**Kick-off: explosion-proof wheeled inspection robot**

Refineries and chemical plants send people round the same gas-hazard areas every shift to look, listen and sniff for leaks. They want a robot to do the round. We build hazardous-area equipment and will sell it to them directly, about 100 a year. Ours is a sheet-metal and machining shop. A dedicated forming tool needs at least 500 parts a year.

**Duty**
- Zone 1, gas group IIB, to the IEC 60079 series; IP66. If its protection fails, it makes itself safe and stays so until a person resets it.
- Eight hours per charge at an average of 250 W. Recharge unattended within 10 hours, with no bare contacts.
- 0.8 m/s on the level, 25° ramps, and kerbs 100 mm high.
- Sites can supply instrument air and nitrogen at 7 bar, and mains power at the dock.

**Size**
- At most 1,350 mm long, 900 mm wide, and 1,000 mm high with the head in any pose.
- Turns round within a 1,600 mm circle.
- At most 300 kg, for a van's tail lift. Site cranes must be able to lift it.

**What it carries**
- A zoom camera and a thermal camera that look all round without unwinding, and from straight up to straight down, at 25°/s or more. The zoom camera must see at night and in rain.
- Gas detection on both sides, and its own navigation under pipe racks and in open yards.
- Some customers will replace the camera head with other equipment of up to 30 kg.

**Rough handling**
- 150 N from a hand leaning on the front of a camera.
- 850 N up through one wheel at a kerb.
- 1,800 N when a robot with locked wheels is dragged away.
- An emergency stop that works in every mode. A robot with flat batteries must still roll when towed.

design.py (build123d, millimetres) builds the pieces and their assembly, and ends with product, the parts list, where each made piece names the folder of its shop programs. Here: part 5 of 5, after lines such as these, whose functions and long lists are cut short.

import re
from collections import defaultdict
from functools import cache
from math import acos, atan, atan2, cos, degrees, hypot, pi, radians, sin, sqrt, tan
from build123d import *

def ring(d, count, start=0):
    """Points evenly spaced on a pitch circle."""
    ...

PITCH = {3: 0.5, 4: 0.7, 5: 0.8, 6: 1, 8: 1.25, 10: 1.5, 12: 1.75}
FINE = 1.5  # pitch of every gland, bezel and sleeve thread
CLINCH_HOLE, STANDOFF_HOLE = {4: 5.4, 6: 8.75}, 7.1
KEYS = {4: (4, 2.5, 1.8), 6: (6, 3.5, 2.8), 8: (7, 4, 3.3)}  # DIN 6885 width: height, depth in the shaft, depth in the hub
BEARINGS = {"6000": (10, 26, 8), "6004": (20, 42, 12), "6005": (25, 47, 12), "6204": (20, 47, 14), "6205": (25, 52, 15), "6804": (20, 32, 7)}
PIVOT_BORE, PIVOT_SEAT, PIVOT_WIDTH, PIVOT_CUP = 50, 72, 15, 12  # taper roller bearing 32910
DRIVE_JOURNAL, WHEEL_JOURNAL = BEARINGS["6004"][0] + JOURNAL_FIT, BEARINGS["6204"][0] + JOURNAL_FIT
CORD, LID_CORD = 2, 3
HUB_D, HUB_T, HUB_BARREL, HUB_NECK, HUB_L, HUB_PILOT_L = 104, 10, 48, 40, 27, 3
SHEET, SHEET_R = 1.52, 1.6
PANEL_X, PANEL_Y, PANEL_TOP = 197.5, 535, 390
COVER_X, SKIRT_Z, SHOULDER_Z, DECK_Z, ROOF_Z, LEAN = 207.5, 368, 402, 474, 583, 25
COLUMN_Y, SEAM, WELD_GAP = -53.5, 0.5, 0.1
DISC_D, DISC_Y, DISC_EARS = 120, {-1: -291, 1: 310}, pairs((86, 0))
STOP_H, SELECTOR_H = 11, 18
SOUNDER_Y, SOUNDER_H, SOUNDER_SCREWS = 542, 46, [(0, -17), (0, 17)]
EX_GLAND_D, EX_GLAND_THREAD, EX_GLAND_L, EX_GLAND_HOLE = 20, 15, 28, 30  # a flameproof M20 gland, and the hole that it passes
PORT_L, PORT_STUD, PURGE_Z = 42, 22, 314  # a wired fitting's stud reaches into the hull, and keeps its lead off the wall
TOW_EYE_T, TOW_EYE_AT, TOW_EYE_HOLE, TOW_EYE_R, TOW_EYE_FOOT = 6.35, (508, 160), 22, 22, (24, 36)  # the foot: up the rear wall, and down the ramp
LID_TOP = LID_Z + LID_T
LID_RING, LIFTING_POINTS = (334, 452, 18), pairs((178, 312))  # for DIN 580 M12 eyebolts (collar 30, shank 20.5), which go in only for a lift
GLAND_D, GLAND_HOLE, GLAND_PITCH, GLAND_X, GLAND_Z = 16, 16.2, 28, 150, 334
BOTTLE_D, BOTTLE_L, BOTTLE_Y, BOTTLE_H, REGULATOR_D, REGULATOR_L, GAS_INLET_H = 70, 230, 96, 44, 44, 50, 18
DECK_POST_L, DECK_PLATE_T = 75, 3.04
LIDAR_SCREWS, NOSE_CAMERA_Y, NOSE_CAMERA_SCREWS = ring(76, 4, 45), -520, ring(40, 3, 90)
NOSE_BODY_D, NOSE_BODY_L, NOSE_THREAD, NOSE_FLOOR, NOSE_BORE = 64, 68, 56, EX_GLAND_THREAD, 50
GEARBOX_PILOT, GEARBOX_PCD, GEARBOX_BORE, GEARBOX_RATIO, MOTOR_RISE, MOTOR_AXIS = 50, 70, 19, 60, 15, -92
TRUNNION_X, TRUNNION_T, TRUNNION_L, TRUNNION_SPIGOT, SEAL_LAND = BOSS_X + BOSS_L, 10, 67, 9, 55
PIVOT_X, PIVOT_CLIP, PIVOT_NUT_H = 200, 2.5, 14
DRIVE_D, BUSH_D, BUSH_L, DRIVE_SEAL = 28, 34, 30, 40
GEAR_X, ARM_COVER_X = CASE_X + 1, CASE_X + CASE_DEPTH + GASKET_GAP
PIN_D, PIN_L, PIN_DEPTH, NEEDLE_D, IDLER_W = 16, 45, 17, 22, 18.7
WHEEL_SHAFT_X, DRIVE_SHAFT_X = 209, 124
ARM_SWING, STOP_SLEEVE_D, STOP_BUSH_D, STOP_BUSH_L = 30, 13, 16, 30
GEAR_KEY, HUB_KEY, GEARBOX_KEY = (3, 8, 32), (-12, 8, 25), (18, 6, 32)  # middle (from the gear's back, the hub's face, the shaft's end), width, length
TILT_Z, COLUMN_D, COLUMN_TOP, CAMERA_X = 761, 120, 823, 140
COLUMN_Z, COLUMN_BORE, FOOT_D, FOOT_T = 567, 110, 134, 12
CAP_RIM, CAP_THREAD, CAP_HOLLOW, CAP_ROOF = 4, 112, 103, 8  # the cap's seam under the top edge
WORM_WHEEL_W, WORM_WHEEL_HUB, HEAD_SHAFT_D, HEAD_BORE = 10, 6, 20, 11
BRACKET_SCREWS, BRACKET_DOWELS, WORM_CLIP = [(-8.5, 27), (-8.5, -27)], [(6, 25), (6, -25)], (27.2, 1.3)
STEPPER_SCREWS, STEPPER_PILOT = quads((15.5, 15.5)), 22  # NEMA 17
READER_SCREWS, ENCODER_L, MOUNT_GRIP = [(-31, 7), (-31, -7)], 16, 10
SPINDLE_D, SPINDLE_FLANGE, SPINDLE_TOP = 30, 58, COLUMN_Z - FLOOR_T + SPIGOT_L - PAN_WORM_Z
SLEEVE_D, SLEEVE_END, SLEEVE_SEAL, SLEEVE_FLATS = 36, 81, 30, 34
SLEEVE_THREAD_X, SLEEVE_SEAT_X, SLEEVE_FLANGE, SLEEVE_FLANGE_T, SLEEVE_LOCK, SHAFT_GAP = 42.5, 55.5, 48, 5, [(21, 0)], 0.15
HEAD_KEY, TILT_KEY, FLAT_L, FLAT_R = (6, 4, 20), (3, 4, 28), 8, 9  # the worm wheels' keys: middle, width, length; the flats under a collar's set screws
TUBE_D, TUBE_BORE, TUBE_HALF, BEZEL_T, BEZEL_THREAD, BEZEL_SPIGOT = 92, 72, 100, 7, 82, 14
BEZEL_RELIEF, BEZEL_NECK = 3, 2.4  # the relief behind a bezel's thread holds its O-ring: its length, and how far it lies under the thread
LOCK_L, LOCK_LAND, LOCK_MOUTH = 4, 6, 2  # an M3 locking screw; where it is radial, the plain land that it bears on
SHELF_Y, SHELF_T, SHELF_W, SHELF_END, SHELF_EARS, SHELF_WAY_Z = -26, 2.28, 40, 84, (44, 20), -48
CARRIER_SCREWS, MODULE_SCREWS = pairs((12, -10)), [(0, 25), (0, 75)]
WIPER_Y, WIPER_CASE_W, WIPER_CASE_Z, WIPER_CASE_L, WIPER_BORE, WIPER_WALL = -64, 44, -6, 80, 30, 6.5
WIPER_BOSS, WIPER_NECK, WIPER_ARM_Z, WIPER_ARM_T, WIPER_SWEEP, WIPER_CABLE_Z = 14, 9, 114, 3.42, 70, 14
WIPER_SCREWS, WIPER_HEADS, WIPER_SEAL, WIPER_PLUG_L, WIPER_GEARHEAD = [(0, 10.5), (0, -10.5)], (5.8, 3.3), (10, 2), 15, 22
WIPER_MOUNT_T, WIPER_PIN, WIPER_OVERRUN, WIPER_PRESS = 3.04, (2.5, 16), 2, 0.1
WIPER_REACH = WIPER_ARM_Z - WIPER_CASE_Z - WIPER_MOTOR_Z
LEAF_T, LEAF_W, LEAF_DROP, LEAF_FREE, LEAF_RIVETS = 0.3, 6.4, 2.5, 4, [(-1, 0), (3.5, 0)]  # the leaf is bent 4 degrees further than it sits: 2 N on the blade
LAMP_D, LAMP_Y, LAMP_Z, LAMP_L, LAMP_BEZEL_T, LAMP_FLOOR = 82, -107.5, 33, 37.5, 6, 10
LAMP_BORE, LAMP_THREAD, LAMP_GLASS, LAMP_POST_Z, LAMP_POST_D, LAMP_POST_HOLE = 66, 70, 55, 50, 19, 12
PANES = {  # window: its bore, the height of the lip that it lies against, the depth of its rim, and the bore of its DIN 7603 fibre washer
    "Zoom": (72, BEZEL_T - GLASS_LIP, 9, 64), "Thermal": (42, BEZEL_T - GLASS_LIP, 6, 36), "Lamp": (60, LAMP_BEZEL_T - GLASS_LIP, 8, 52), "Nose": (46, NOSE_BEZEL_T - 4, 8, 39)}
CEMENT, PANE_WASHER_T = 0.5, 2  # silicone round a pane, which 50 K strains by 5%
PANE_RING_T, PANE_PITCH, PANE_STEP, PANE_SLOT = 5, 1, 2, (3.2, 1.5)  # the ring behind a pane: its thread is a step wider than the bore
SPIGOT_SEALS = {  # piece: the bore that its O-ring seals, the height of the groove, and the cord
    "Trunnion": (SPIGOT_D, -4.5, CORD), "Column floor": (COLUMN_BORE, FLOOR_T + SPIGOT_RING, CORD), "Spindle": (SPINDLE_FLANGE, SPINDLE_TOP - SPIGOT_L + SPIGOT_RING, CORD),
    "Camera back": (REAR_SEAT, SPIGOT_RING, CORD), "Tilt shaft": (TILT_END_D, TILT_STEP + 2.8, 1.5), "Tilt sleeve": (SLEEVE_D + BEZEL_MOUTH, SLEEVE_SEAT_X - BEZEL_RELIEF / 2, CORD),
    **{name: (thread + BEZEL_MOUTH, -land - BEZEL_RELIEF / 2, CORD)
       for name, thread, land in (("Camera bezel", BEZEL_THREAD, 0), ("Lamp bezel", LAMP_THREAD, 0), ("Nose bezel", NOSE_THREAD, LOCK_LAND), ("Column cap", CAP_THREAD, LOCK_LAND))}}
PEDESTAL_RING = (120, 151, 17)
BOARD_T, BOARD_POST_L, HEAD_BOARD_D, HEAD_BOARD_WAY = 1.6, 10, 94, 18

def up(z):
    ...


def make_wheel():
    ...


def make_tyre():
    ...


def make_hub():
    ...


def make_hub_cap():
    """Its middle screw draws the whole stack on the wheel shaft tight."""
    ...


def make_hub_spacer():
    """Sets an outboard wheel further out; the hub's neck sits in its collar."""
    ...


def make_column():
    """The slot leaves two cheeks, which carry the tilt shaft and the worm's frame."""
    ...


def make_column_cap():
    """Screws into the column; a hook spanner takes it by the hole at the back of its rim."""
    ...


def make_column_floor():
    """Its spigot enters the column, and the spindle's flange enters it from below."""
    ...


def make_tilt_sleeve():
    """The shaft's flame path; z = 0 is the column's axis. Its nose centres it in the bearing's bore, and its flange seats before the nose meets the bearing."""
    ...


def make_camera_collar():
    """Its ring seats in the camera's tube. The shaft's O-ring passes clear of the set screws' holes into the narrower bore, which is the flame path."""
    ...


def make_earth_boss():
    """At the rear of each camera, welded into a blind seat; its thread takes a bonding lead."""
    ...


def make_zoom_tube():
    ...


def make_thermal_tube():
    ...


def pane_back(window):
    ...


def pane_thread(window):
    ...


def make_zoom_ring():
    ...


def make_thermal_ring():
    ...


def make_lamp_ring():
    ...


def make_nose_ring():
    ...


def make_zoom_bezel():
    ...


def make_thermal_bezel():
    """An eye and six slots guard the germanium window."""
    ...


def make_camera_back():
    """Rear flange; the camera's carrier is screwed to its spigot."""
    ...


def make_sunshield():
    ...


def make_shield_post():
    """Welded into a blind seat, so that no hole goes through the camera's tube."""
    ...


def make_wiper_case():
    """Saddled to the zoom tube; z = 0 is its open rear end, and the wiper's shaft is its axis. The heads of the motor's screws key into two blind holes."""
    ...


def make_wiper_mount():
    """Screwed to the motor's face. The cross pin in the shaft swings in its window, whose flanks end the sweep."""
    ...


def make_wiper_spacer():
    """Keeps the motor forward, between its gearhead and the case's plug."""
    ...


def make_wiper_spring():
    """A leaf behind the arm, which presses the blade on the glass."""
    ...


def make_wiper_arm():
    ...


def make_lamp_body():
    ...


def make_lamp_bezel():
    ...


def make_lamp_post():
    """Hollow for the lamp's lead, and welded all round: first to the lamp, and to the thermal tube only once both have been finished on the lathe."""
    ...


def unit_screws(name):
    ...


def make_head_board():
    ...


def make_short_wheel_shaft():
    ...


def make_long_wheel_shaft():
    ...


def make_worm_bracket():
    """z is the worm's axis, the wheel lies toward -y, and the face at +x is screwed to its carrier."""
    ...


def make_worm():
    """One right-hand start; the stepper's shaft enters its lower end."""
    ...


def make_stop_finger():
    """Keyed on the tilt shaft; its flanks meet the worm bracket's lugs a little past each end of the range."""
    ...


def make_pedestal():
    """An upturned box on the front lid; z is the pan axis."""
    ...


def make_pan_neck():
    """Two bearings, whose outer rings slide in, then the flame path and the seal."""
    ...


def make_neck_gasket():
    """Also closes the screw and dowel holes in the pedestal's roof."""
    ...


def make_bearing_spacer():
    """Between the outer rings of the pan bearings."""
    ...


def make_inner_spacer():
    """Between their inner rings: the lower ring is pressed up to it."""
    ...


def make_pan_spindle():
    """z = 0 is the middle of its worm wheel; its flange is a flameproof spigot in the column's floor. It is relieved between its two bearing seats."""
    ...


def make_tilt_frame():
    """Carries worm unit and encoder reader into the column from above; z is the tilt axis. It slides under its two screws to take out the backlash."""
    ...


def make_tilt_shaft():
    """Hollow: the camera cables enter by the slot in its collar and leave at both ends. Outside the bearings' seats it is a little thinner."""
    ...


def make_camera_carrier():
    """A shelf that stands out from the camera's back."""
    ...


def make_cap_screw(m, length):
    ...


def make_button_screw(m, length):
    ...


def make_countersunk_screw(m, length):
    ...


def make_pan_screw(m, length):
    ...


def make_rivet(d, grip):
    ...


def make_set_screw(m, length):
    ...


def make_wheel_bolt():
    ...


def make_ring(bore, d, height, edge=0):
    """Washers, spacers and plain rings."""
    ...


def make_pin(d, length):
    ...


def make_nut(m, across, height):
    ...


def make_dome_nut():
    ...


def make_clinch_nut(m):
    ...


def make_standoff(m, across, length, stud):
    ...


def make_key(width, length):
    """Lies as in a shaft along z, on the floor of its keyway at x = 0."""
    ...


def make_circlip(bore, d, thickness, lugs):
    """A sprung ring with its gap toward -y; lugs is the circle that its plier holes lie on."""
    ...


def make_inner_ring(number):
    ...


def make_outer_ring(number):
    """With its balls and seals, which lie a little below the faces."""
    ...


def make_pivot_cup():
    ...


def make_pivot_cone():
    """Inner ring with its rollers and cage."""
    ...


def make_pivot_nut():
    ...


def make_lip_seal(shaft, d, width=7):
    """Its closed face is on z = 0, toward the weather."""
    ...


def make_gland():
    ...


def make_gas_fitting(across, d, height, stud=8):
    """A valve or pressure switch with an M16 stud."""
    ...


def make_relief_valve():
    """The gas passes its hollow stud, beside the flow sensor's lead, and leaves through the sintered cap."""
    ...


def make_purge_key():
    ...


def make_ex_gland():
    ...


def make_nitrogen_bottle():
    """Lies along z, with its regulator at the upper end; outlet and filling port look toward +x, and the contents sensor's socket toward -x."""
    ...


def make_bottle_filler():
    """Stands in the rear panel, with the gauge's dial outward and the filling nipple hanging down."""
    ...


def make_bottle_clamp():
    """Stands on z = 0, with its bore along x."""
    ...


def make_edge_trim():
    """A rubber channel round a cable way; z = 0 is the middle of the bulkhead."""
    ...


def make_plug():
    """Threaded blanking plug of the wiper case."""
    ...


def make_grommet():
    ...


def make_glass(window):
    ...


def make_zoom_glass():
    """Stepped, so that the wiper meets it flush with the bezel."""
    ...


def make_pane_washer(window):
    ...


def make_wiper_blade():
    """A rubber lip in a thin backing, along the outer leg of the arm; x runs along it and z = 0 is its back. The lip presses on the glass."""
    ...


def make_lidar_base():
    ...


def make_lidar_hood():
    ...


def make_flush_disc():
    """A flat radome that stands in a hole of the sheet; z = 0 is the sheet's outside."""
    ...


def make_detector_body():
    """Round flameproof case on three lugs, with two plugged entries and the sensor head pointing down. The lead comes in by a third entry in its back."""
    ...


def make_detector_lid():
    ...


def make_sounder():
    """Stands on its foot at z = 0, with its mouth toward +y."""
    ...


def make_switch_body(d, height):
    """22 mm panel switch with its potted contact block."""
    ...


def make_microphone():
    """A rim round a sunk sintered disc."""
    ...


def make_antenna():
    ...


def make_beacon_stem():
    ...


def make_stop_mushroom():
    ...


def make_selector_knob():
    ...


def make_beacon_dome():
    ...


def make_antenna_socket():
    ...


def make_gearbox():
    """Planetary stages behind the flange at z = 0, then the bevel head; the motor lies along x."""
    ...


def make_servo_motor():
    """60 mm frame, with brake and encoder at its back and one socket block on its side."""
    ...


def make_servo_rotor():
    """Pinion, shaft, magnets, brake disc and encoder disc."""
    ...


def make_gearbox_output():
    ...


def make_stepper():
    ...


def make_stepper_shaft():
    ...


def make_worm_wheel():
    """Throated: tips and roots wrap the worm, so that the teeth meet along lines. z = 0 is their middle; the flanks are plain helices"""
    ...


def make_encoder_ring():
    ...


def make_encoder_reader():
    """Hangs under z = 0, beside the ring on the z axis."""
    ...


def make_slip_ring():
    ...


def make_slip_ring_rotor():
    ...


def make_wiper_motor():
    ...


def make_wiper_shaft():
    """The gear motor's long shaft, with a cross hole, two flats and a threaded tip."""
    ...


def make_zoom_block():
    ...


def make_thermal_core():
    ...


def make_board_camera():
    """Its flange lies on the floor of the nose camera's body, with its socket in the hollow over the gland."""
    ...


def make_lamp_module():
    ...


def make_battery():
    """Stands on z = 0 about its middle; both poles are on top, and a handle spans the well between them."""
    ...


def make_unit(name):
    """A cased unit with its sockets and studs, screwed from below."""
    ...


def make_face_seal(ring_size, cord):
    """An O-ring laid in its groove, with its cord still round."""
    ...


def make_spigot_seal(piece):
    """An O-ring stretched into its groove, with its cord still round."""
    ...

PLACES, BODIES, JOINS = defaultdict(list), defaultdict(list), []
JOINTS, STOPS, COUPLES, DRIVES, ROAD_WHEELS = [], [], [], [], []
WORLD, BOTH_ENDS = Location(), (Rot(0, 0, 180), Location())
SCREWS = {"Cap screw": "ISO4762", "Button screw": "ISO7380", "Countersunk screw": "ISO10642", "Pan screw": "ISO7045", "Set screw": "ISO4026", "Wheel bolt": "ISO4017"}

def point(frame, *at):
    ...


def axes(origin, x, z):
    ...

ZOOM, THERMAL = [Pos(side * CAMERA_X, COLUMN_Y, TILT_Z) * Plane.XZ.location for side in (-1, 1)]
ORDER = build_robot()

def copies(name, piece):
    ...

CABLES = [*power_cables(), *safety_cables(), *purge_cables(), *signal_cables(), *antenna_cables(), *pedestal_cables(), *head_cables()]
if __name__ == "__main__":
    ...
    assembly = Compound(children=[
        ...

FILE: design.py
        *copies("Short wheel shaft", make_short_wheel_shaft()),  # Short wheel shaft
        *copies("Long wheel shaft", make_long_wheel_shaft()),  # Long wheel shaft
        *copies("Hub spacer", make_hub_spacer()),  # Hub spacer
        *copies("Hub", make_hub()),  # Hub
        *copies("Hub cap", make_hub_cap()),  # Hub cap
        *copies("Wheel", make_wheel()),  # Wheel
        *copies("Tyre", make_tyre()),  # Tyre
        *copies("Pedestal", make_pedestal()),  # Pedestal
        *copies("Pan neck", make_pan_neck()),  # Pan neck
        *copies("Neck gasket", make_neck_gasket()),  # Neck gasket
        *copies("Bearing spacer", make_bearing_spacer()),  # Bearing spacer
        *copies("Inner spacer", make_inner_spacer()),  # Inner spacer
        *copies("Pan spindle", make_pan_spindle()),  # Pan spindle
        *copies("Worm bracket", make_worm_bracket()),  # Worm bracket
        *copies("Worm", make_worm()),  # Worm
        *copies("Tilt frame", make_tilt_frame()),  # Tilt frame
        *copies("Stop finger", make_stop_finger()),  # Stop finger
        *copies("Column floor", make_column_floor()),  # Column floor
        *copies("Column", make_column()),  # Column
        *copies("Column cap", make_column_cap()),  # Column cap
        *copies("Head board", make_head_board()),  # Head board
        *copies("Tilt shaft", make_tilt_shaft()),  # Tilt shaft
        *copies("Tilt sleeve", make_tilt_sleeve()),  # Tilt sleeve
        *copies("Camera collar", make_camera_collar()),  # Camera collar
        *copies("Zoom tube", make_zoom_tube()),  # Zoom tube
        *copies("Thermal tube", make_thermal_tube()),  # Thermal tube
        *copies("Zoom bezel", make_zoom_bezel()),  # Zoom bezel
        *copies("Thermal bezel", make_thermal_bezel()),  # Thermal bezel
        *copies("Camera back", make_camera_back()),  # Camera back
        *copies("Camera carrier", make_camera_carrier()),  # Camera carrier
        *copies("Shield post", make_shield_post()),  # Shield post
        *copies("Earth boss", make_earth_boss()),  # Earth boss
        *copies("Sunshield", make_sunshield()),  # Sunshield
        *copies("Wiper case", make_wiper_case()),  # Wiper case
        *copies("Wiper mount", make_wiper_mount()),  # Wiper mount
        *copies("Wiper spacer", make_wiper_spacer()),  # Wiper spacer
        *copies("Wiper spring", make_wiper_spring()),  # Wiper spring
        *copies("Wiper arm", make_wiper_arm()),  # Wiper arm
        *copies("Lamp post", make_lamp_post()),  # Lamp post
        *copies("Lamp body", make_lamp_body()),  # Lamp body
        *copies("Lamp bezel", make_lamp_bezel()),  # Lamp bezel
        *copies("Zoom ring", make_zoom_ring()),  # Zoom ring
        *copies("Thermal ring", make_thermal_ring()),  # Thermal ring
        *copies("Lamp ring", make_lamp_ring()),  # Lamp ring
        *copies("Nose ring", make_nose_ring()),  # Nose ring
        *copies("Gearbox", make_gearbox()),  # Gearbox
        *copies("Servo motor", make_servo_motor()),  # Servo motor
        *copies("Servo rotor", make_servo_rotor()),  # Servo rotor
        *copies("Gearbox output", make_gearbox_output()),  # Gearbox output
        *copies("Stepper", make_stepper()),  # Stepper
        *copies("Stepper shaft", make_stepper_shaft()),  # Stepper shaft
        *copies("Worm wheel", make_worm_wheel()),  # Worm wheel
        *copies("Wiper motor", make_wiper_motor()),  # Wiper motor
        *copies("Wiper shaft", make_wiper_shaft()),  # Wiper shaft
        *copies("Wiper blade", make_wiper_blade()),  # Wiper blade
        *copies("Wiper plug", make_plug()),  # Wiper plug
        *copies("Encoder ring", make_encoder_ring()),  # Encoder ring
        *copies("Encoder reader", make_encoder_reader()),  # Encoder reader
        *copies("Slip ring", make_slip_ring()),  # Slip ring
        *copies("Slip ring rotor", make_slip_ring_rotor()),  # Slip ring rotor
        *copies("Battery", make_battery()),  # Battery
        *copies("Servo drive", make_unit("Servo drive")),  # Servo drive
        *copies("Computer", make_unit("Computer")),  # Computer
        *copies("Radio router", make_unit("Radio router")),  # Radio router
        *copies("Navigation unit", make_unit("Navigation unit")),  # Navigation unit
        *copies("Converter", make_unit("Converter")),  # Converter
        *copies("Contactor", make_unit("Contactor")),  # Contactor
        *copies("Fuse holder", make_unit("Fuse holder")),  # Fuse holder
        *copies("Safety barriers", make_unit("Safety barriers")),  # Safety barriers
        *copies("Antenna barrier", make_unit("Antenna barrier")),  # Antenna barrier
        *copies("Inrush limiter", make_unit("Inrush limiter")),  # Inrush limiter
        *copies("Brake chopper", make_unit("Brake chopper")),  # Brake chopper
        *copies("Purge controller", make_unit("Purge controller")),  # Purge controller
        *copies("Lidar base", make_lidar_base()),  # Lidar base
        *copies("Lidar hood", make_lidar_hood()),  # Lidar hood
        *copies("Satellite antenna", make_flush_disc()),  # Satellite antenna
        *copies("Charging pad", make_flush_disc()),  # Charging pad
        *copies("Gas detector", make_detector_body()),  # Gas detector
        *copies("Gas detector lid", make_detector_lid()),  # Gas detector lid
        *copies("Sounder", make_sounder()),  # Sounder
        *copies("Microphone", make_microphone()),  # Microphone
        *copies("Beacon stem", make_beacon_stem()),  # Beacon stem
        *copies("Beacon dome", make_beacon_dome()),  # Beacon dome
        *copies("Stop button body", make_switch_body(30, STOP_H)),  # Stop button body
        *copies("Stop button", make_stop_mushroom()),  # Stop button
        *copies("Selector body", make_switch_body(26, SELECTOR_H)),  # Selector body
        *copies("Selector knob", make_selector_knob()),  # Selector knob
        *copies("Antenna", make_antenna()),  # Antenna
        *copies("Antenna socket", make_antenna_socket()),  # Antenna socket
        *copies("Zoom module", make_zoom_block()),  # Zoom module
        *copies("Thermal module", make_thermal_core()),  # Thermal module
        *copies("Nose camera", make_board_camera()),  # Nose camera
        *copies("Lamp module", make_lamp_module()),  # Lamp module
        *copies("Zoom glass", make_zoom_glass()),  # Zoom glass
        *copies("Thermal glass", make_glass("Thermal")),  # Thermal glass
        *copies("Lamp glass", make_glass("Lamp")),  # Lamp glass
        *copies("Nose glass", make_glass("Nose")),  # Nose glass
        *copies("Zoom washer", make_pane_washer("Zoom")),  # Zoom washer
        *copies("Thermal washer", make_pane_washer("Thermal")),  # Thermal washer
        *copies("Lamp washer", make_pane_washer("Lamp")),  # Lamp washer
        *copies("Nose washer", make_pane_washer("Nose")),  # Nose washer
        *copies("Pivot bearing cup", make_pivot_cup()),  # Pivot bearing cup
        *copies("Pivot bearing cone", make_pivot_cone()),  # Pivot bearing cone
        *copies("Pivot nut", make_pivot_nut()),  # Pivot nut
        *copies("Needle cup", make_ring(NEEDLE_D - 2, NEEDLE_D, 16, 0.4)),  # Needle cup
        *copies("Needle cage", make_ring(PIN_D, NEEDLE_D - 2.05, 16)),  # Needle cage
        *copies("Thrust washer", make_ring(PIN_D + 0.1, 29, 1)),  # Thrust washer
        *copies("Idler pin", make_pin(PIN_D, PIN_L)),  # Idler pin
        *copies("Dowel", make_pin(3, 16)),  # Dowel
        *copies("Short dowel", make_pin(3, 10)),  # Short dowel
        *copies("Wiper pin", make_pin(*WIPER_PIN)),  # Wiper pin
        *copies("Wiper rivet", make_rivet(2, WIPER_ARM_T + LEAF_T)),  # Wiper rivet
        *copies("Wiper washer", make_ring(4.3, 9, 0.8)),  # Wiper washer
        *copies("Stop sleeve", make_ring(8.4, STOP_SLEEVE_D, STOP_BUSH_L)),  # Stop sleeve
        *copies("Stop bush", make_ring(STOP_SLEEVE_D, STOP_BUSH_D, STOP_BUSH_L, 0.5)),  # Stop bush
        *copies("Seal 20x30", make_lip_seal(HEAD_SHAFT_D, SLEEVE_SEAL)),  # Seal 20x30
        *copies("Seal 28x40", make_lip_seal(DRIVE_D, DRIVE_SEAL)),  # Seal 28x40
        *copies("Seal 30x47", make_lip_seal(SPINDLE_D, BEARINGS["6005"][1])),  # Seal 30x47
        *copies("Seal 40x52", make_lip_seal(HUB_NECK, BEARINGS["6205"][1])),  # Seal 40x52
        *copies("Seal 55x72", make_lip_seal(SEAL_LAND, PIVOT_SEAT, 8)),  # Seal 55x72
        *copies("Lid seal", make_face_seal(LID_RING, LID_CORD)),  # Lid seal
        *copies("Pedestal seal", make_face_seal(PEDESTAL_RING, CORD)),  # Pedestal seal
        *copies("Trunnion seal", make_spigot_seal("Trunnion")),  # Trunnion seal
        *copies("Column floor seal", make_spigot_seal("Column floor")),  # Column floor seal
        *copies("Column cap seal", make_spigot_seal("Column cap")),  # Column cap seal
        *copies("Camera back seal", make_spigot_seal("Camera back")),  # Camera back seal
        *copies("Tilt sleeve seal", make_spigot_seal("Tilt sleeve")),  # Tilt sleeve seal
        *copies("Tilt shaft seal", make_spigot_seal("Tilt shaft")),  # Tilt shaft seal
        *copies("Camera bezel seal", make_spigot_seal("Camera bezel")),  # Camera bezel seal
        *copies("Lamp bezel seal", make_spigot_seal("Lamp bezel")),  # Lamp bezel seal
        *copies("Nose bezel seal", make_spigot_seal("Nose bezel")),  # Nose bezel seal
        *copies("Spindle seal", make_spigot_seal("Spindle")),  # Spindle seal
        *copies("Wiper seal", make_lip_seal(5.98, *WIPER_SEAL)),  # Wiper seal
        *copies("Fill valve", make_gas_fitting(22, 12, PORT_L)),  # Fill valve
        *copies("Relief valve", make_relief_valve()),  # Relief valve
        *copies("Purge key", make_purge_key()),  # Purge key
        *copies("Recovery socket", make_gas_fitting(22, 20, PORT_L, PORT_STUD)),  # Recovery socket
        *copies("Bottle filler", make_bottle_filler()),  # Bottle filler
        *copies("Gas inlet", make_gas_fitting(22, 14, GAS_INLET_H)),  # Gas inlet
        *copies("Nitrogen bottle", make_nitrogen_bottle()),  # Nitrogen bottle
        *copies("Bottle clamp", make_bottle_clamp()),  # Bottle clamp
        *copies("Pressure switch", make_gas_fitting(27, 26, 24)),  # Pressure switch
        *copies("Edge trim", make_edge_trim()),  # Edge trim
        *copies("Cable gland", make_gland()),  # Cable gland
        *copies("Flameproof gland", make_ex_gland()),  # Flameproof gland
        *copies("Grommet", make_grommet()),  # Grommet
        *copies("Bore circlip 72", make_circlip(64, 75, PIVOT_CLIP, 66)),  # Bore circlip 72
        *copies("Bore circlip 26", make_circlip(22, WORM_CLIP[0], 1.2, 23)),  # Bore circlip 26
        *copies("Shaft circlip 20", make_circlip(19, 24.2, 1.2, 22.6)),  # Shaft circlip 20
        *copies("Key 4x20", make_key(*HEAD_KEY[1:])),  # Key 4x20
        *copies("Key 4x28", make_key(*TILT_KEY[1:])),  # Key 4x28
        *copies("Key 6x32", make_key(*GEARBOX_KEY[1:])),  # Key 6x32
        *copies("Key 8x32", make_key(*GEAR_KEY[1:])),  # Key 8x32
        *copies("Key 8x25", make_key(*HUB_KEY[1:])),  # Key 8x25
        *copies("Clinch nut M4", make_clinch_nut(4)),  # Clinch nut M4
        *copies("Clinch nut M6", make_clinch_nut(6)),  # Clinch nut M6
        *copies("Clinch standoff M3", make_ring(3, 4.2, BOARD_POST_L)),  # Clinch standoff M3
        *copies("Clinch standoff M4", make_ring(4, STANDOFF_HOLE, COVER_X - PANEL_X)),  # Clinch standoff M4
        *copies("Board standoff", make_standoff(3, 5.5, BOARD_POST_L, 6)),  # Board standoff
        *copies("Deck standoff", make_standoff(6, 10, DECK_POST_L, 10)),  # Deck standoff
        *copies("Panel nut M16", make_nut(16, 19, 3)),  # Panel nut M16
        *copies("Panel nut M20", make_nut(20, 24, 3)),  # Panel nut M20
        *copies("Panel nut M22", make_nut(22, 27, 4)),  # Panel nut M22
        *copies("Dome nut", make_dome_nut()),  # Dome nut
        *copies("Wheel washer", make_ring(10.5, 20, 2)),  # Wheel washer
        *copies("Wheel bolt M10x18", make_wheel_bolt()),  # Wheel bolt M10x18
        *copies("Hub screw", make_cap_screw(8, 20)),  # Hub screw
        *copies("Bearing 6005 inner ring", make_inner_ring("6005")),  # Bearing 6005 inner ring
        *copies("Bearing 6005 outer ring", make_outer_ring("6005")),  # Bearing 6005 outer ring
        *copies("Bearing 6204 inner ring", make_inner_ring("6204")),  # Bearing 6204 inner ring
        *copies("Bearing 6204 outer ring", make_outer_ring("6204")),  # Bearing 6204 outer ring
        *copies("Bearing 6205 inner ring", make_inner_ring("6205")),  # Bearing 6205 inner ring
        *copies("Bearing 6205 outer ring", make_outer_ring("6205")),  # Bearing 6205 outer ring
        *copies("Bearing 6000 inner ring", make_inner_ring("6000")),  # Bearing 6000 inner ring
        *copies("Bearing 6000 outer ring", make_outer_ring("6000")),  # Bearing 6000 outer ring
        *copies("Bearing 6004 inner ring", make_inner_ring("6004")),  # Bearing 6004 inner ring
        *copies("Bearing 6004 outer ring", make_outer_ring("6004")),  # Bearing 6004 outer ring
        *copies("Bearing 6804 inner ring", make_inner_ring("6804")),  # Bearing 6804 inner ring
        *copies("Bearing 6804 outer ring", make_outer_ring("6804")),  # Bearing 6804 outer ring
        *copies("Button screw M3x6", make_button_screw(3, 6)),  # Button screw M3x6
        *copies("Button screw M4x8", make_button_screw(4, 8)),  # Button screw M4x8
        *copies("Button screw M4x10", make_button_screw(4, 10)),  # Button screw M4x10
        *copies("Pan screw M4x8", make_pan_screw(4, 8)),  # Pan screw M4x8
        *copies("Cap screw M3x6", make_cap_screw(3, 6)),  # Cap screw M3x6
        *copies("Cap screw M3x10", make_cap_screw(3, 10)),  # Cap screw M3x10
        *copies("Cap screw M3x12", make_cap_screw(3, 12)),  # Cap screw M3x12
        *copies("Cap screw M3x16", make_cap_screw(3, 16)),  # Cap screw M3x16
        *copies("Cap screw M4x10", make_cap_screw(4, 10)),  # Cap screw M4x10
        *copies("Cap screw M4x12", make_cap_screw(4, 12)),  # Cap screw M4x12
        *copies("Cap screw M4x16", make_cap_screw(4, 16)),  # Cap screw M4x16
        *copies("Cap screw M5x10", make_cap_screw(5, 10)),  # Cap screw M5x10
        *copies("Cap screw M5x16", make_cap_screw(5, 16)),  # Cap screw M5x16
        *copies("Cap screw M6x12", make_cap_screw(6, 12)),  # Cap screw M6x12
        *copies("Cap screw M6x16", make_cap_screw(6, 16)),  # Cap screw M6x16
        *copies("Cap screw M6x20", make_cap_screw(6, 20)),  # Cap screw M6x20
        *copies("Cap screw M8x20", make_cap_screw(8, 20)),  # Cap screw M8x20
        *copies("Cap screw M8x25", make_cap_screw(8, 25)),  # Cap screw M8x25
        *copies("Cap screw M8x50", make_cap_screw(8, 50)),  # Cap screw M8x50
        *copies("Countersunk screw M3x8", make_countersunk_screw(3, 8)),  # Countersunk screw M3x8
        *copies("Countersunk screw M3x10", make_countersunk_screw(3, 10)),  # Countersunk screw M3x10
        *copies("Countersunk screw M4x12", make_countersunk_screw(4, 12)),  # Countersunk screw M4x12
        *copies("Set screw M3x3", make_set_screw(3, 3)),  # Set screw M3x3
        *copies("Set screw M3x4", make_set_screw(3, LOCK_L)),  # Set screw M3x4
        *copies("Set screw M6x8", make_set_screw(6, 8)),  # Set screw M6x8
    ])

    ORANGE, BLUE_GREY, DARK_GREY = "#a85a1e paint", "#7f8c9e paint", "#56575a paint"
    MADE = {  # material and finish: pieces
        ("structural steel S355", BLUE_GREY): ["Hull tub", "Hull side"],
        ("mild steel S235", BLUE_GREY): ["Bulkhead", "Hull flange", "Drive boss", "Tray ledge", "Panel post", "Fill socket", "Tow eye", "Battery stop"],
        ("aluminium 5052-H32", BLUE_GREY): ["Side panel", "Front panel", "Rear panel"],
        ("aluminium 5052-H32", ORANGE): ["Front top", "Rear top", "Front left flank", "Front right flank", "Rear left flank", "Rear right flank", "Nose", "Tail", "Antenna pod", "Access plate"],
        ("aluminium 5052-H32", "aluminium"): ["Front tray", "Rear tray", "Lidar plate", "Beacon bar", "Switch bridge", "Camera carrier"],
        ("aluminium 5052-H32", DARK_GREY): ["Sunshield"],
        ("aluminium 6061-T6", "anodised aluminium"): ["Front lid", "Rear lid", "Arm case", "Arm cover", "Pedestal", "Pan neck", "Nose camera body"],
        ("aluminium 6061-T6", "aluminium"): ["Worm bracket", "Tilt frame", "Bearing spacer", "Inner spacer"],
        ("aluminium 6061-T6", DARK_GREY): ["Column floor", "Column", "Column cap", "Camera collar", "Zoom tube", "Thermal tube", "Zoom bezel", "Thermal bezel", "Camera back",
                                           "Shield post", "Earth boss", "Wiper case", "Lamp post", "Lamp body", "Lamp bezel"],
        ("aluminium A356", "#8d8d8d paint"): ["Wheel"],
        ("alloy steel 42CrMo4", "nickel-plated"): ["Trunnion"],
        ("alloy steel 42CrMo4", "blackened steel"): ["Short wheel shaft", "Long wheel shaft"],
        ("case-hardening steel 16MnCr5", "steel"): ["Arm gear", "Idler", "Worm"],
        ("case-hardening steel 16MnCr5", "blackened steel"): ["Drive shaft"],
        ("stainless steel 304", "stainless steel"): ["Stop finger", "Wiper mount"],
        ("stainless steel 420", "polished stainless steel"): ["Hub", "Hub cap"],
        ("stainless steel 303", "polished stainless steel"): ["Hub spacer"],
        ("stainless steel 303", "stainless steel"): ["Pan spindle", "Tilt shaft"],
        ("stainless steel 303", DARK_GREY): ["Tilt sleeve"],
        ("stainless steel 304", DARK_GREY): ["Wiper arm"],
        ("stainless spring steel 301", "stainless steel"): ["Wiper spring"],
        ("PA12", "white plastic"): ["Wiper spacer"],
        ("phosphor bronze", "bronze"): ["Flame bush"],
        ("brass C360", "#6b6414 paint"): ["Nose bezel"],
        ("aluminium 6061-T6", "black anodised aluminium"): [f"{window} ring" for window in PANES],
        ("rubber NR", "black rubber"): ["Tyre"],  # a conductive compound, which leads static charge to the ground
        ("rubber NBR", "black rubber"): ["Arm gasket", "Neck gasket", "Battery pad"],
        ("foam", "black rubber"): ["Battery cushion"],
        ("FR4", "green"): ["Control board", "Head board"],
    }

    def male(d, pitch, start, end):
        return [{"male": True, "d": d, "pitch": pitch, "from": [0, 0, start], "to": [0, 0, end]}]

    def female(d, start, end, points=((0, 0),), frame=WORLD, pitch=None):
        return [{"male": False, "d": d, "pitch": pitch or PITCH[d], "from": point(frame, x, y, start), "to": point(frame, x, y, end)} for x, y in points]

    def bought(name, material, finish, grams, threads=None, **words):
        return {"bought": name, "material": material, "finish": finish, "grams": grams, **({"threads": threads} if threads else {}), **words}

    def lip_seal(shaft, d, width, grams):
        return bought(f"rotary shaft seal {shaft} x {d} x {width}, type A, FKM", "rubber", "black rubber", grams)

    def o_ring(bore, cord):
        return bought(f"O-ring {bore} x {cord}, NBR", "rubber", "black rubber", round(0.003 * (bore + cord) * cord ** 2, 1))

    def circlip(name, grams):
        return bought(name, "spring steel", "blackened spring steel", grams, flexible=True)

    def standoff(m, across, length, stud, grams):
        threads = male(m, PITCH[m], 0, -stud) + female(m, length, length - min(length - 2, 2.5 * m))
        return bought(f"male-female hexagon standoff M{m} x {length} + {stud}, {across} across flats, stainless", "stainless steel", "stainless steel", grams, threads)

    def cased(name, what, grams, finish="black anodised aluminium"):
        return {name: bought(what, "aluminium", finish, grams, female(4, 0, 7, unit_screws(name)))}

    GEARMOTOR = "servo gearmotor 48 V 400 W, 3000 rpm rated and 5000 at most, 2 N m spring brake 24 V 11 W, encoder, right-angle planetary gearbox 60:1, hollow output 19"
    STEPPER, WIPER_MOTOR = "hybrid stepper motor NEMA 17, 48 long, 2 A, 0.55 N m, with keyed plug", "planetary gear motor 27 mm, 24 V 3 W, 30 rpm, 0.5 N m, with encoder, long shaft 6"
    SLIP_RING = "capsule slip ring 22 mm, 2 x Ethernet and 6 x 2 A"
    LIDAR, DETECTOR = "flameproof 16-line lidar, power over Ethernet 48 V 8 W", "flameproof combustible gas detector 24 V 2 W, RS-485, with a rear entry M20 x 1.5"
    BEACON, STOP = "Ex LED beacon 24 V 2 W, red, M16", "Ex emergency stop button 22 mm, 40 mm head, twist release, 2 NC"
    SELECTOR, TAPER, NEEDLES = "Ex selector switch 22 mm, off - on - tow, 4 NO 6 A", "taper roller bearing 32910, 50 x 72 x 15", "needle roller bearing HK1616, 16 x 22 x 16"
    STOP_BUSH, GAS_THREAD, PORT_THREAD = "polyurethane bush bonded on a steel sleeve, 8.4 x 16 x 30", male(GLAND_D, FINE, 0, -8), male(GLAND_D, FINE, 0, -PORT_STUD)
    SHELF = axes((0, SHELF_Y, 0), (1, 0, 0), (0, -1, 0))
    BOUGHT = {
        "Gearbox": bought(GEARMOTOR, "steel", "aluminium", 3250, female(6, 0, -14, ring(GEARBOX_PCD, 4, 45))),
        "Servo motor": bought(GEARMOTOR, "steel", "black paint", 1300),
        "Servo rotor": bought(GEARMOTOR, "steel", "steel", 400),
        "Gearbox output": bought(GEARMOTOR, "steel", "steel", 380),
        "Stepper": bought(STEPPER, "laminated steel", "black paint", 360, female(3, 0, -4.5, STEPPER_SCREWS)),
        "Stepper shaft": bought(STEPPER, "stainless steel 303", "ground steel", 10),
        "Wiper motor": bought(WIPER_MOTOR, "steel", "zinc steel", 110, female(3, 0, -5, WIPER_SCREWS)),
        "Wiper shaft": bought(WIPER_MOTOR, "stainless steel 303", "stainless steel", 12, male(4, PITCH[4], WIPER_REACH + WIPER_ARM_T - 0.2, WIPER_REACH + WIPER_ARM_T + 5.5)),
        "Worm wheel": bought("throated worm wheel, module 0.8, 60 teeth, one start right hand, aluminium bronze CuAl10Fe5Ni5, bore 20 H7 with keyway", "bronze", "bronze", 133),
        "Wiper blade": bought("wiper blade 66 mm with backing", "rubber", "black rubber", 2),
        "Wiper plug": bought("Ex d stopping plug M30 x 1.5, thread 15 long, with O-ring", "aluminium", DARK_GREY, 33, male(WIPER_BORE, FINE, 0, -WIPER_PLUG_L)),
        "Encoder ring": bought("magnetic ring 38 mm on a hub, bore 20, for an absolute encoder", "steel", "steel", 55),
        "Encoder reader": bought("absolute magnetic encoder read head 5 V, 17 bit, SSI", "aluminium", "black anodised aluminium", 8, female(3, 0, -7.5, READER_SCREWS)),
        "Slip ring": bought(SLIP_RING, "plastic", "black plastic", 22),
        "Slip ring rotor": bought(SLIP_RING, "plastic", "black plastic", 6),
        "Battery": bought("encapsulated Ex mb LiFePO4 battery 25.6 V 50 Ah, with handle, protection board, fuse, thermistor, enable inputs, an intrinsically safe standby output and a charge input of its own", "plastic", "blue plastic", 11900),
        **cased("Servo drive", "servo drive 48 V, 15 A, 30 A peak, CANopen, two-channel safe torque off, 24 V 3.6 W logic supply, a brake output with its own 24 V supply, "
                               "and a release input that feeds the brake directly", 280),
        **cased("Computer", "fanless industrial computer 24 V 25 W, CAN, RS-485, Ethernet, audio input and amplifier", 950),
        **cased("Radio router", "industrial Wi-Fi and 5G router 24 V 20 W, with two current-limited power-over-Ethernet ports", 300),
        **cased("Navigation unit", "dual-antenna RTK receiver with inertial unit 24 V 4 W", 260),
        **cased("Converter", "isolated DC-DC converter 36-75 V in, 24 V out, 300 W", 300),
        **cased("Contactor", "sealed two-pole DC contactor 50 A with mirror contact, coil 24 V 3 W", 190, "black plastic"),
        **cased("Fuse holder", "fuse holder with slow main fuse 50 A 80 V and branch fuse 10 A", 70, "black plastic"),
        **cased("Safety barriers", "intrinsic safety barriers 24 V, 4 channels", 160, "blue plastic"),
        **cased("Antenna barrier", "intrinsically safe antenna barrier with limited 5 V bias, 2 channels", 90, "blue plastic"),
        **cased("Inrush limiter", "precharge unit 60 V 50 A: 10 ohm resistor, bypassed once the bus has charged", 170),
        **cased("Brake chopper", "brake chopper 59 V with resistor, 100 W, 600 W for 10 s", 220),
        **cased("Purge controller", "encapsulated Ex mb [ia] purge controller for Ex px, 5 V 0.1 W: two latching channels, purge volume counter, key reset, "
                                    "switch for a 24 V 4 A recovery supply, RS-485", 320, "blue plastic"),
        "Lidar base": bought(LIDAR, "aluminium", "aluminium", 420, female(4, 0, 9, LIDAR_SCREWS)),
        "Lidar hood": bought(LIDAR, "plastic", "#26221f plastic", 480),
        "Satellite antenna": bought("intrinsically safe Ex ia flush GNSS antenna 120 mm, 5 V 0.2 W", "plastic", "white plastic", 230, female(4, -SHEET, -SHEET - 8, DISC_EARS)),
        "Charging pad": bought("encapsulated Ex mb wireless charging receiver, two isolated outputs 29 V 150 W, each dead until its battery enables it", "plastic", "black plastic", 520, female(4, -SHEET, -SHEET - 8, DISC_EARS)),
        "Gas detector": bought(DETECTOR, "aluminium", "#a8281a paint", 900, female(EX_GLAND_D, 0, EX_GLAND_THREAD + 10, pitch=FINE)),
        "Gas detector lid": bought(DETECTOR, "aluminium", "#c9d0d8 paint", 110),
        "Sounder": bought("flameproof horn loudspeaker 8 ohm 10 W", "aluminium", DARK_GREY, 950, female(5, 0, 11, SOUNDER_SCREWS)),
        "Microphone": bought("intrinsically safe microphone 5 V, M20", "stainless steel", "#55504c paint", 45, male(20, FINE, 0, -28)),
        "Beacon stem": bought(BEACON, "aluminium", "aluminium", 120, male(16, FINE, 0, -12)),
        "Beacon dome": bought(BEACON, "PC", "#e8141c plastic", 12),
        "Stop button body": bought(STOP, "plastic", "black plastic", 55, male(22, FINE, 0, -14)),
        "Stop button": bought(STOP, "plastic", "#e8141c plastic", 18),
        "Selector body": bought(SELECTOR, "zinc", "chrome", 60, male(22, FINE, 0, -14)),
        "Selector knob": bought(SELECTOR, "plastic", "black plastic", 3),
        "Antenna": bought("Ex rod antenna 2.4 and 5 GHz, M12", "plastic", "chrome", 110, male(12, 1, 0, -14)),
        "Antenna socket": bought("press-in antenna socket M12 x 1", "brass", "nickel-plated", 15, female(12, DECK_PLATE_T, -10, pitch=1)),
        "Zoom module": bought("block camera 1920 x 1080, 30x zoom, Ethernet, 12 V 5 W", "steel", "black paint", 270, female(3, 0, -5, MODULE_SCREWS, SHELF)),
        "Thermal module": bought("thermal camera core 384 x 288 with lens, Ethernet, 12 V 3 W", "aluminium", "black anodised aluminium", 190, female(3, 0, -5, MODULE_SCREWS, SHELF)),
        "Nose camera": bought("wide-angle camera, power over Ethernet 48 V 2 W, on a two-hole flange", "aluminium", "black anodised aluminium", 50),
        "Lamp module": bought("LED module with driver and lens 24 V 6 W", "aluminium", "white plastic", 25),
        "Zoom glass": bought("stepped toughened glass window 71 x 12", "glass", "clear", 114),
        "Thermal glass": bought("germanium window 41 x 6", "glass", "#202020 plastic", 42),
        "Lamp glass": bought("toughened glass window 59 x 8", "glass", "clear", 55),
        "Nose glass": bought("toughened glass window 45 x 8", "glass", "clear", 32),
        **{f"{window} washer": bought(f"sealing ring DIN 7603 A, {opening} x {bore} x {PANE_WASHER_T}, vulcanised fibre", "vulcanised fibre", "#202020 plastic", round(0.002 * (bore ** 2 - opening ** 2), 1))
           for window, (bore, _, _, opening) in PANES.items()},
        "Pivot bearing cup": bought(TAPER, "bearing steel 100Cr6", "ground steel", 60),
        "Pivot bearing cone": bought(TAPER, "bearing steel 100Cr6", "ground steel", 125),
        "Pivot nut": bought("bearing nut with nylon insert GUK 10, M50 x 1.5", "steel", "steel", 150, female(PIVOT_BORE, 0, PIVOT_NUT_H, pitch=FINE)),
        "Needle cup": bought(NEEDLES, "case-hardened sheet steel", "bright steel", 8.8),
        "Needle cage": bought(NEEDLES, "bearing steel 100Cr6", "bright steel", 7.2),
        "Thrust washer": bought("hardened thrust washer AS1629, 16 x 29 x 1", "bearing steel 100Cr6", "bright steel", 3.6),
        "Idler pin": bought("hardened and ground pin 16 h6 x 45", "bearing steel 100Cr6", "ground steel", 70),
        "Dowel": {"bought": "ISO2338 3x16"}, "Short dowel": {"bought": "ISO2338 3x10"}, "Wiper pin": {"bought": "ISO2338 2.5x16"},
        "Wiper rivet": {"bought": f"RIVET 2x{WIPER_ARM_T + LEAF_T:.2f}", "finish": "stainless steel"}, "Wiper washer": {"bought": "ISO7089 M4", "finish": "stainless steel"},
        "Stop sleeve": bought(STOP_BUSH, "steel", "zinc steel", 18), "Stop bush": bought(STOP_BUSH, "rubber", "black rubber", 2.4),
        "Seal 20x30": lip_seal(20, 30, 7, 6), "Seal 28x40": lip_seal(28, 40, 7, 10), "Seal 30x47": lip_seal(30, 47, 7, 14),
        "Seal 40x52": lip_seal(40, 52, 7, 13), "Seal 55x72": lip_seal(55, 72, 8, 26),
        "Lid seal": bought("O-ring 485 x 3, NBR", "rubber", "black rubber", 13),
        "Pedestal seal": bought("O-ring 160 x 2, NBR", "rubber", "black rubber", 2),

        **{f"{piece} seal": o_ring(int(bore - 2 * cord), cord) for piece, (bore, _, cord) in SPIGOT_SEALS.items()},
        "Wiper seal": lip_seal(6, *WIPER_SEAL, 0.3),
        "Nitrogen bottle": bought("aluminium nitrogen bottle 0.5 l, 200 bar, with a regulator that holds 2.5 kPa behind a restrictor of 10 l/min at 200 bar, a filling port and an intrinsically safe 4-20 mA contents sensor",
                                  "aluminium", "aluminium", 1140),
        "Bottle filler": bought("nitrogen filling valve 200 bar with check valve and 40 mm gauge, M16 x 1.5 panel stud", "stainless steel", "stainless steel", 170, GAS_THREAD),
        "Bottle clamp": bought("band clamp 70 mm with a two-hole foot", "plastic", "black plastic", 40),
        "Gas inlet": bought("push-in fitting with a diaphragm check valve that opens at 0.5 kPa, 6 mm hose, M16 x 1.5, with O-ring", "stainless steel", "stainless steel", 35, GAS_THREAD),
        "Cable gland": bought("Ex e brass cable gland M16 x 1.5, cable 5 to 9 mm, IP68, with O-ring", "brass", "nickel-plated", 32, GAS_THREAD),
        "Flameproof gland": bought("Ex d brass barrier gland M20 x 1.5, thread 15 long, cable 6 to 12 mm, IP68, with O-ring", "brass", "nickel-plated", 75, male(EX_GLAND_D, FINE, 0, -EX_GLAND_THREAD)),
        "Purge key": bought("intrinsically safe key switch 5 V, reset - 0 - recover, gas-tight, M16 x 1.5, with O-ring", "stainless steel", "stainless steel", 85, PORT_THREAD),
        "Recovery socket": bought("Ex de two-pole appliance inlet 24 V 4 A with cap, gas-tight, M16 x 1.5, with O-ring", "stainless steel", "stainless steel", 95, PORT_THREAD),
        "Fill valve": bought("self-closing nitrogen coupling nipple M16 x 1.5 with a 0.7 mm restrictor, 30 l/min at 7 bar, 10 bar at most, with O-ring", "stainless steel", "stainless steel", 60, GAS_THREAD),
        "Relief valve": bought("purge outlet valve, 30 l/min at 20 kPa and 45 l/min fully open at 25, with spark barrier and intrinsically safe flow sensor, M16 x 1.5, with O-ring",
                               "stainless steel", "stainless steel", 140, PORT_THREAD),
        "Pressure switch": bought("intrinsically safe differential pressure sensor, trips under 200 Pa, M16 x 1.5, with O-ring", "stainless steel", "stainless steel", 70, GAS_THREAD),
        "Edge trim": bought("rubber edge trim for 5 mm plate, 230 long", "rubber", "black rubber", 7),
        "Grommet": bought("blind rubber grommet for an 11 mm hole", "rubber", "black rubber", 1),
        "Bore circlip 72": circlip("bore circlip DIN 472 72 x 2.5, groove 75 x 2.65", 20),
        "Bore circlip 26": circlip("bore circlip DIN 472 26 x 1.2, groove 27.2 x 1.3", 1.5),
        "Shaft circlip 20": circlip("shaft circlip DIN 471 20 x 1.2, groove 19 x 1.3", 1.3),
        **{f"Key {width}x{length}": bought(f"feather key DIN 6885 form A, {width} x {KEYS[width][0]} x {length}, heat-treated 42CrMo4", "alloy steel 42CrMo4", "bright steel",
                                           round(0.0072 * width * KEYS[width][0] * length, 1)) for _, width, length in (HEAD_KEY, TILT_KEY, GEARBOX_KEY, GEAR_KEY, HUB_KEY)},
        "Clinch nut M4": {"bought": "CLINCH M4"}, "Clinch nut M6": {"bought": "CLINCH M6"},
        "Clinch standoff M3": {"bought": "STANDOFF M3x10"}, "Clinch standoff M4": {"bought": "STANDOFF M4x10"},
        "Board standoff": standoff(3, 5.5, BOARD_POST_L, 6, 2), "Deck standoff": standoff(6, 10, DECK_POST_L, 10, 50),
        **{f"Panel nut M{m}": bought(f"brass locknut M{m} x 1.5", "brass", "nickel-plated", grams, female(m, 0, height, pitch=FINE)) for m, height, grams in ((16, 3, 3), (20, 3, 5), (22, 4, 8))},
        "Dome nut": {"bought": "DIN1587 M4"}, "Wheel washer": {"bought": "ISO7089 M10", "finish": DARK_GREY}, "Hub screw": {"bought": "ISO4762 M8x20", "finish": "blackened steel"},
        **{name: {"bought": f"BEARING {name.split()[1]}"} for name in PLACES if name.endswith(("inner ring", "outer ring"))},
        **{name: {"bought": f"{standard} {name.split()[-1]}", "finish": DARK_GREY if kind == "Wheel bolt" else "stainless steel"}
           for kind, standard in SCREWS.items() for name in PLACES if name.startswith(kind)},
    }

    def window_threads(d, top, land=0):
        start, end = -land - BEZEL_RELIEF, -land - BEZEL_SPIGOT
        return female(d, top + start, top + end, pitch=FINE), male(d, FINE, start, end)

    PIECES = {name: {"folder": name.lower().replace(" ", "_"), "material": material, "finish": finish} for (material, finish), names in MADE.items() for name in names}
    for housing, bezel, sizes in (("Zoom tube", "Zoom bezel", (BEZEL_THREAD, TUBE_HALF)), ("Thermal tube", "Thermal bezel", (BEZEL_THREAD, TUBE_HALF)),
                                  ("Lamp body", "Lamp bezel", (LAMP_THREAD, LAMP_L)), ("Nose camera body", "Nose bezel", (NOSE_THREAD, NOSE_BODY_L, LOCK_LAND)),
                                  ("Column", "Column cap", (CAP_THREAD, COLUMN_TOP - CAP_RIM - COLUMN_Z, LOCK_LAND))):
        PIECES[housing]["threads"], PIECES[bezel]["threads"] = window_threads(*sizes)
    for window in PANES:
        PIECES[f"{window} bezel"]["threads"] += female(pane_thread(window), pane_back(window) - PANE_WASHER_T, -BEZEL_SPIGOT - LOCK_LAND * (window == "Nose"), pitch=PANE_PITCH)
        PIECES[f"{window} ring"]["threads"] = male(pane_thread(window), PANE_PITCH, 0, PANE_RING_T)
    PIECES["Tilt sleeve"]["threads"] = male(SLEEVE_D, FINE, SLEEVE_THREAD_X, SLEEVE_SEAT_X - BEZEL_RELIEF)
    for side in (1, -1):
        PIECES["Column"]["threads"] += female(SLEEVE_D, side * (SLEEVE_SEAT_X - BEZEL_RELIEF), side * (SLEEVE_THREAD_X - 1), frame=up(TILT_Z - COLUMN_Z) * Plane.YZ.location, pitch=FINE)
    PIECES["Wiper spring"]["flexible"] = True

    JOURNALS = [("Drive shaft", DRIVE_JOURNAL, ARM_COVER_X - DRIVE_SHAFT_X + BEARINGS["6004"][2] / 2),
                *[(f"{length} wheel shaft", WHEEL_JOURNAL, BEARINGS["6204"][2] / 2) for length in ("Short", "Long")]]
    TOP_MODULE_KG = 30
    product = {
        "name": "Explosion-proof eight-wheeled inspection robot",
        "yearly": 100,
        "pieces": {**PIECES, **BOUGHT},
        "bodies": dict(BODIES),
        "joins": JOINS,
        "joints": JOINTS,
        "stops": STOPS,
        "couples": COUPLES,
        "drives": DRIVES,
        "rolls": {"along": [0, -1, 0], "wheels": ROAD_WHEELS},
        "tools": [{"on": "Zoom tube-1", "at": point(ZOOM, 0, 0, TUBE_HALF + BEZEL_T), "payload_kg": 0},  # the head carries only its own cameras
                  {"on": "Front lid-1", "at": [0, COLUMN_Y, LID_TOP], "payload_kg": TOP_MODULE_KG}],
        "tolerances": {name: {"features": [{"at": [d / 2, 0, z], "size": "h5"}]} for name, d, z in JOURNALS},
        "cables": CABLES,
        "order": ORDER,
        "show": [
            {"move": {"roll": 800}, "seconds": 2},
            {"move": {"pan": 120, "tilt": 45}, "seconds": 1.2},
            {"move": {"pan": -70, "tilt": -50, "wiper": WIPER_SWEEP}, "seconds": 1.6},
            {"move": {"pan": 0, "tilt": 0, "wiper": 0}, "seconds": 1.2},
        ],
        "spec": {"grams": 205000,
                 "volts": 51.2, "watts": 250, "ip": 66, "run_hours": 8,
                 "loads": [{"on": "Zoom tube-1", "newtons": 150, "way": [0, 0, -1], "at": point(ZOOM, 0, 0, TUBE_HALF)},  # a hand on a camera
                           {"on": "Tow eye-1", "newtons": 1800, "way": [0, 1, 0], "at": [0, *TOW_EYE_AT]},  # dragged with its wheels locked
                           {"on": "Tyre-1", "newtons": 850, "way": [0, 0, 1]}]},
    }
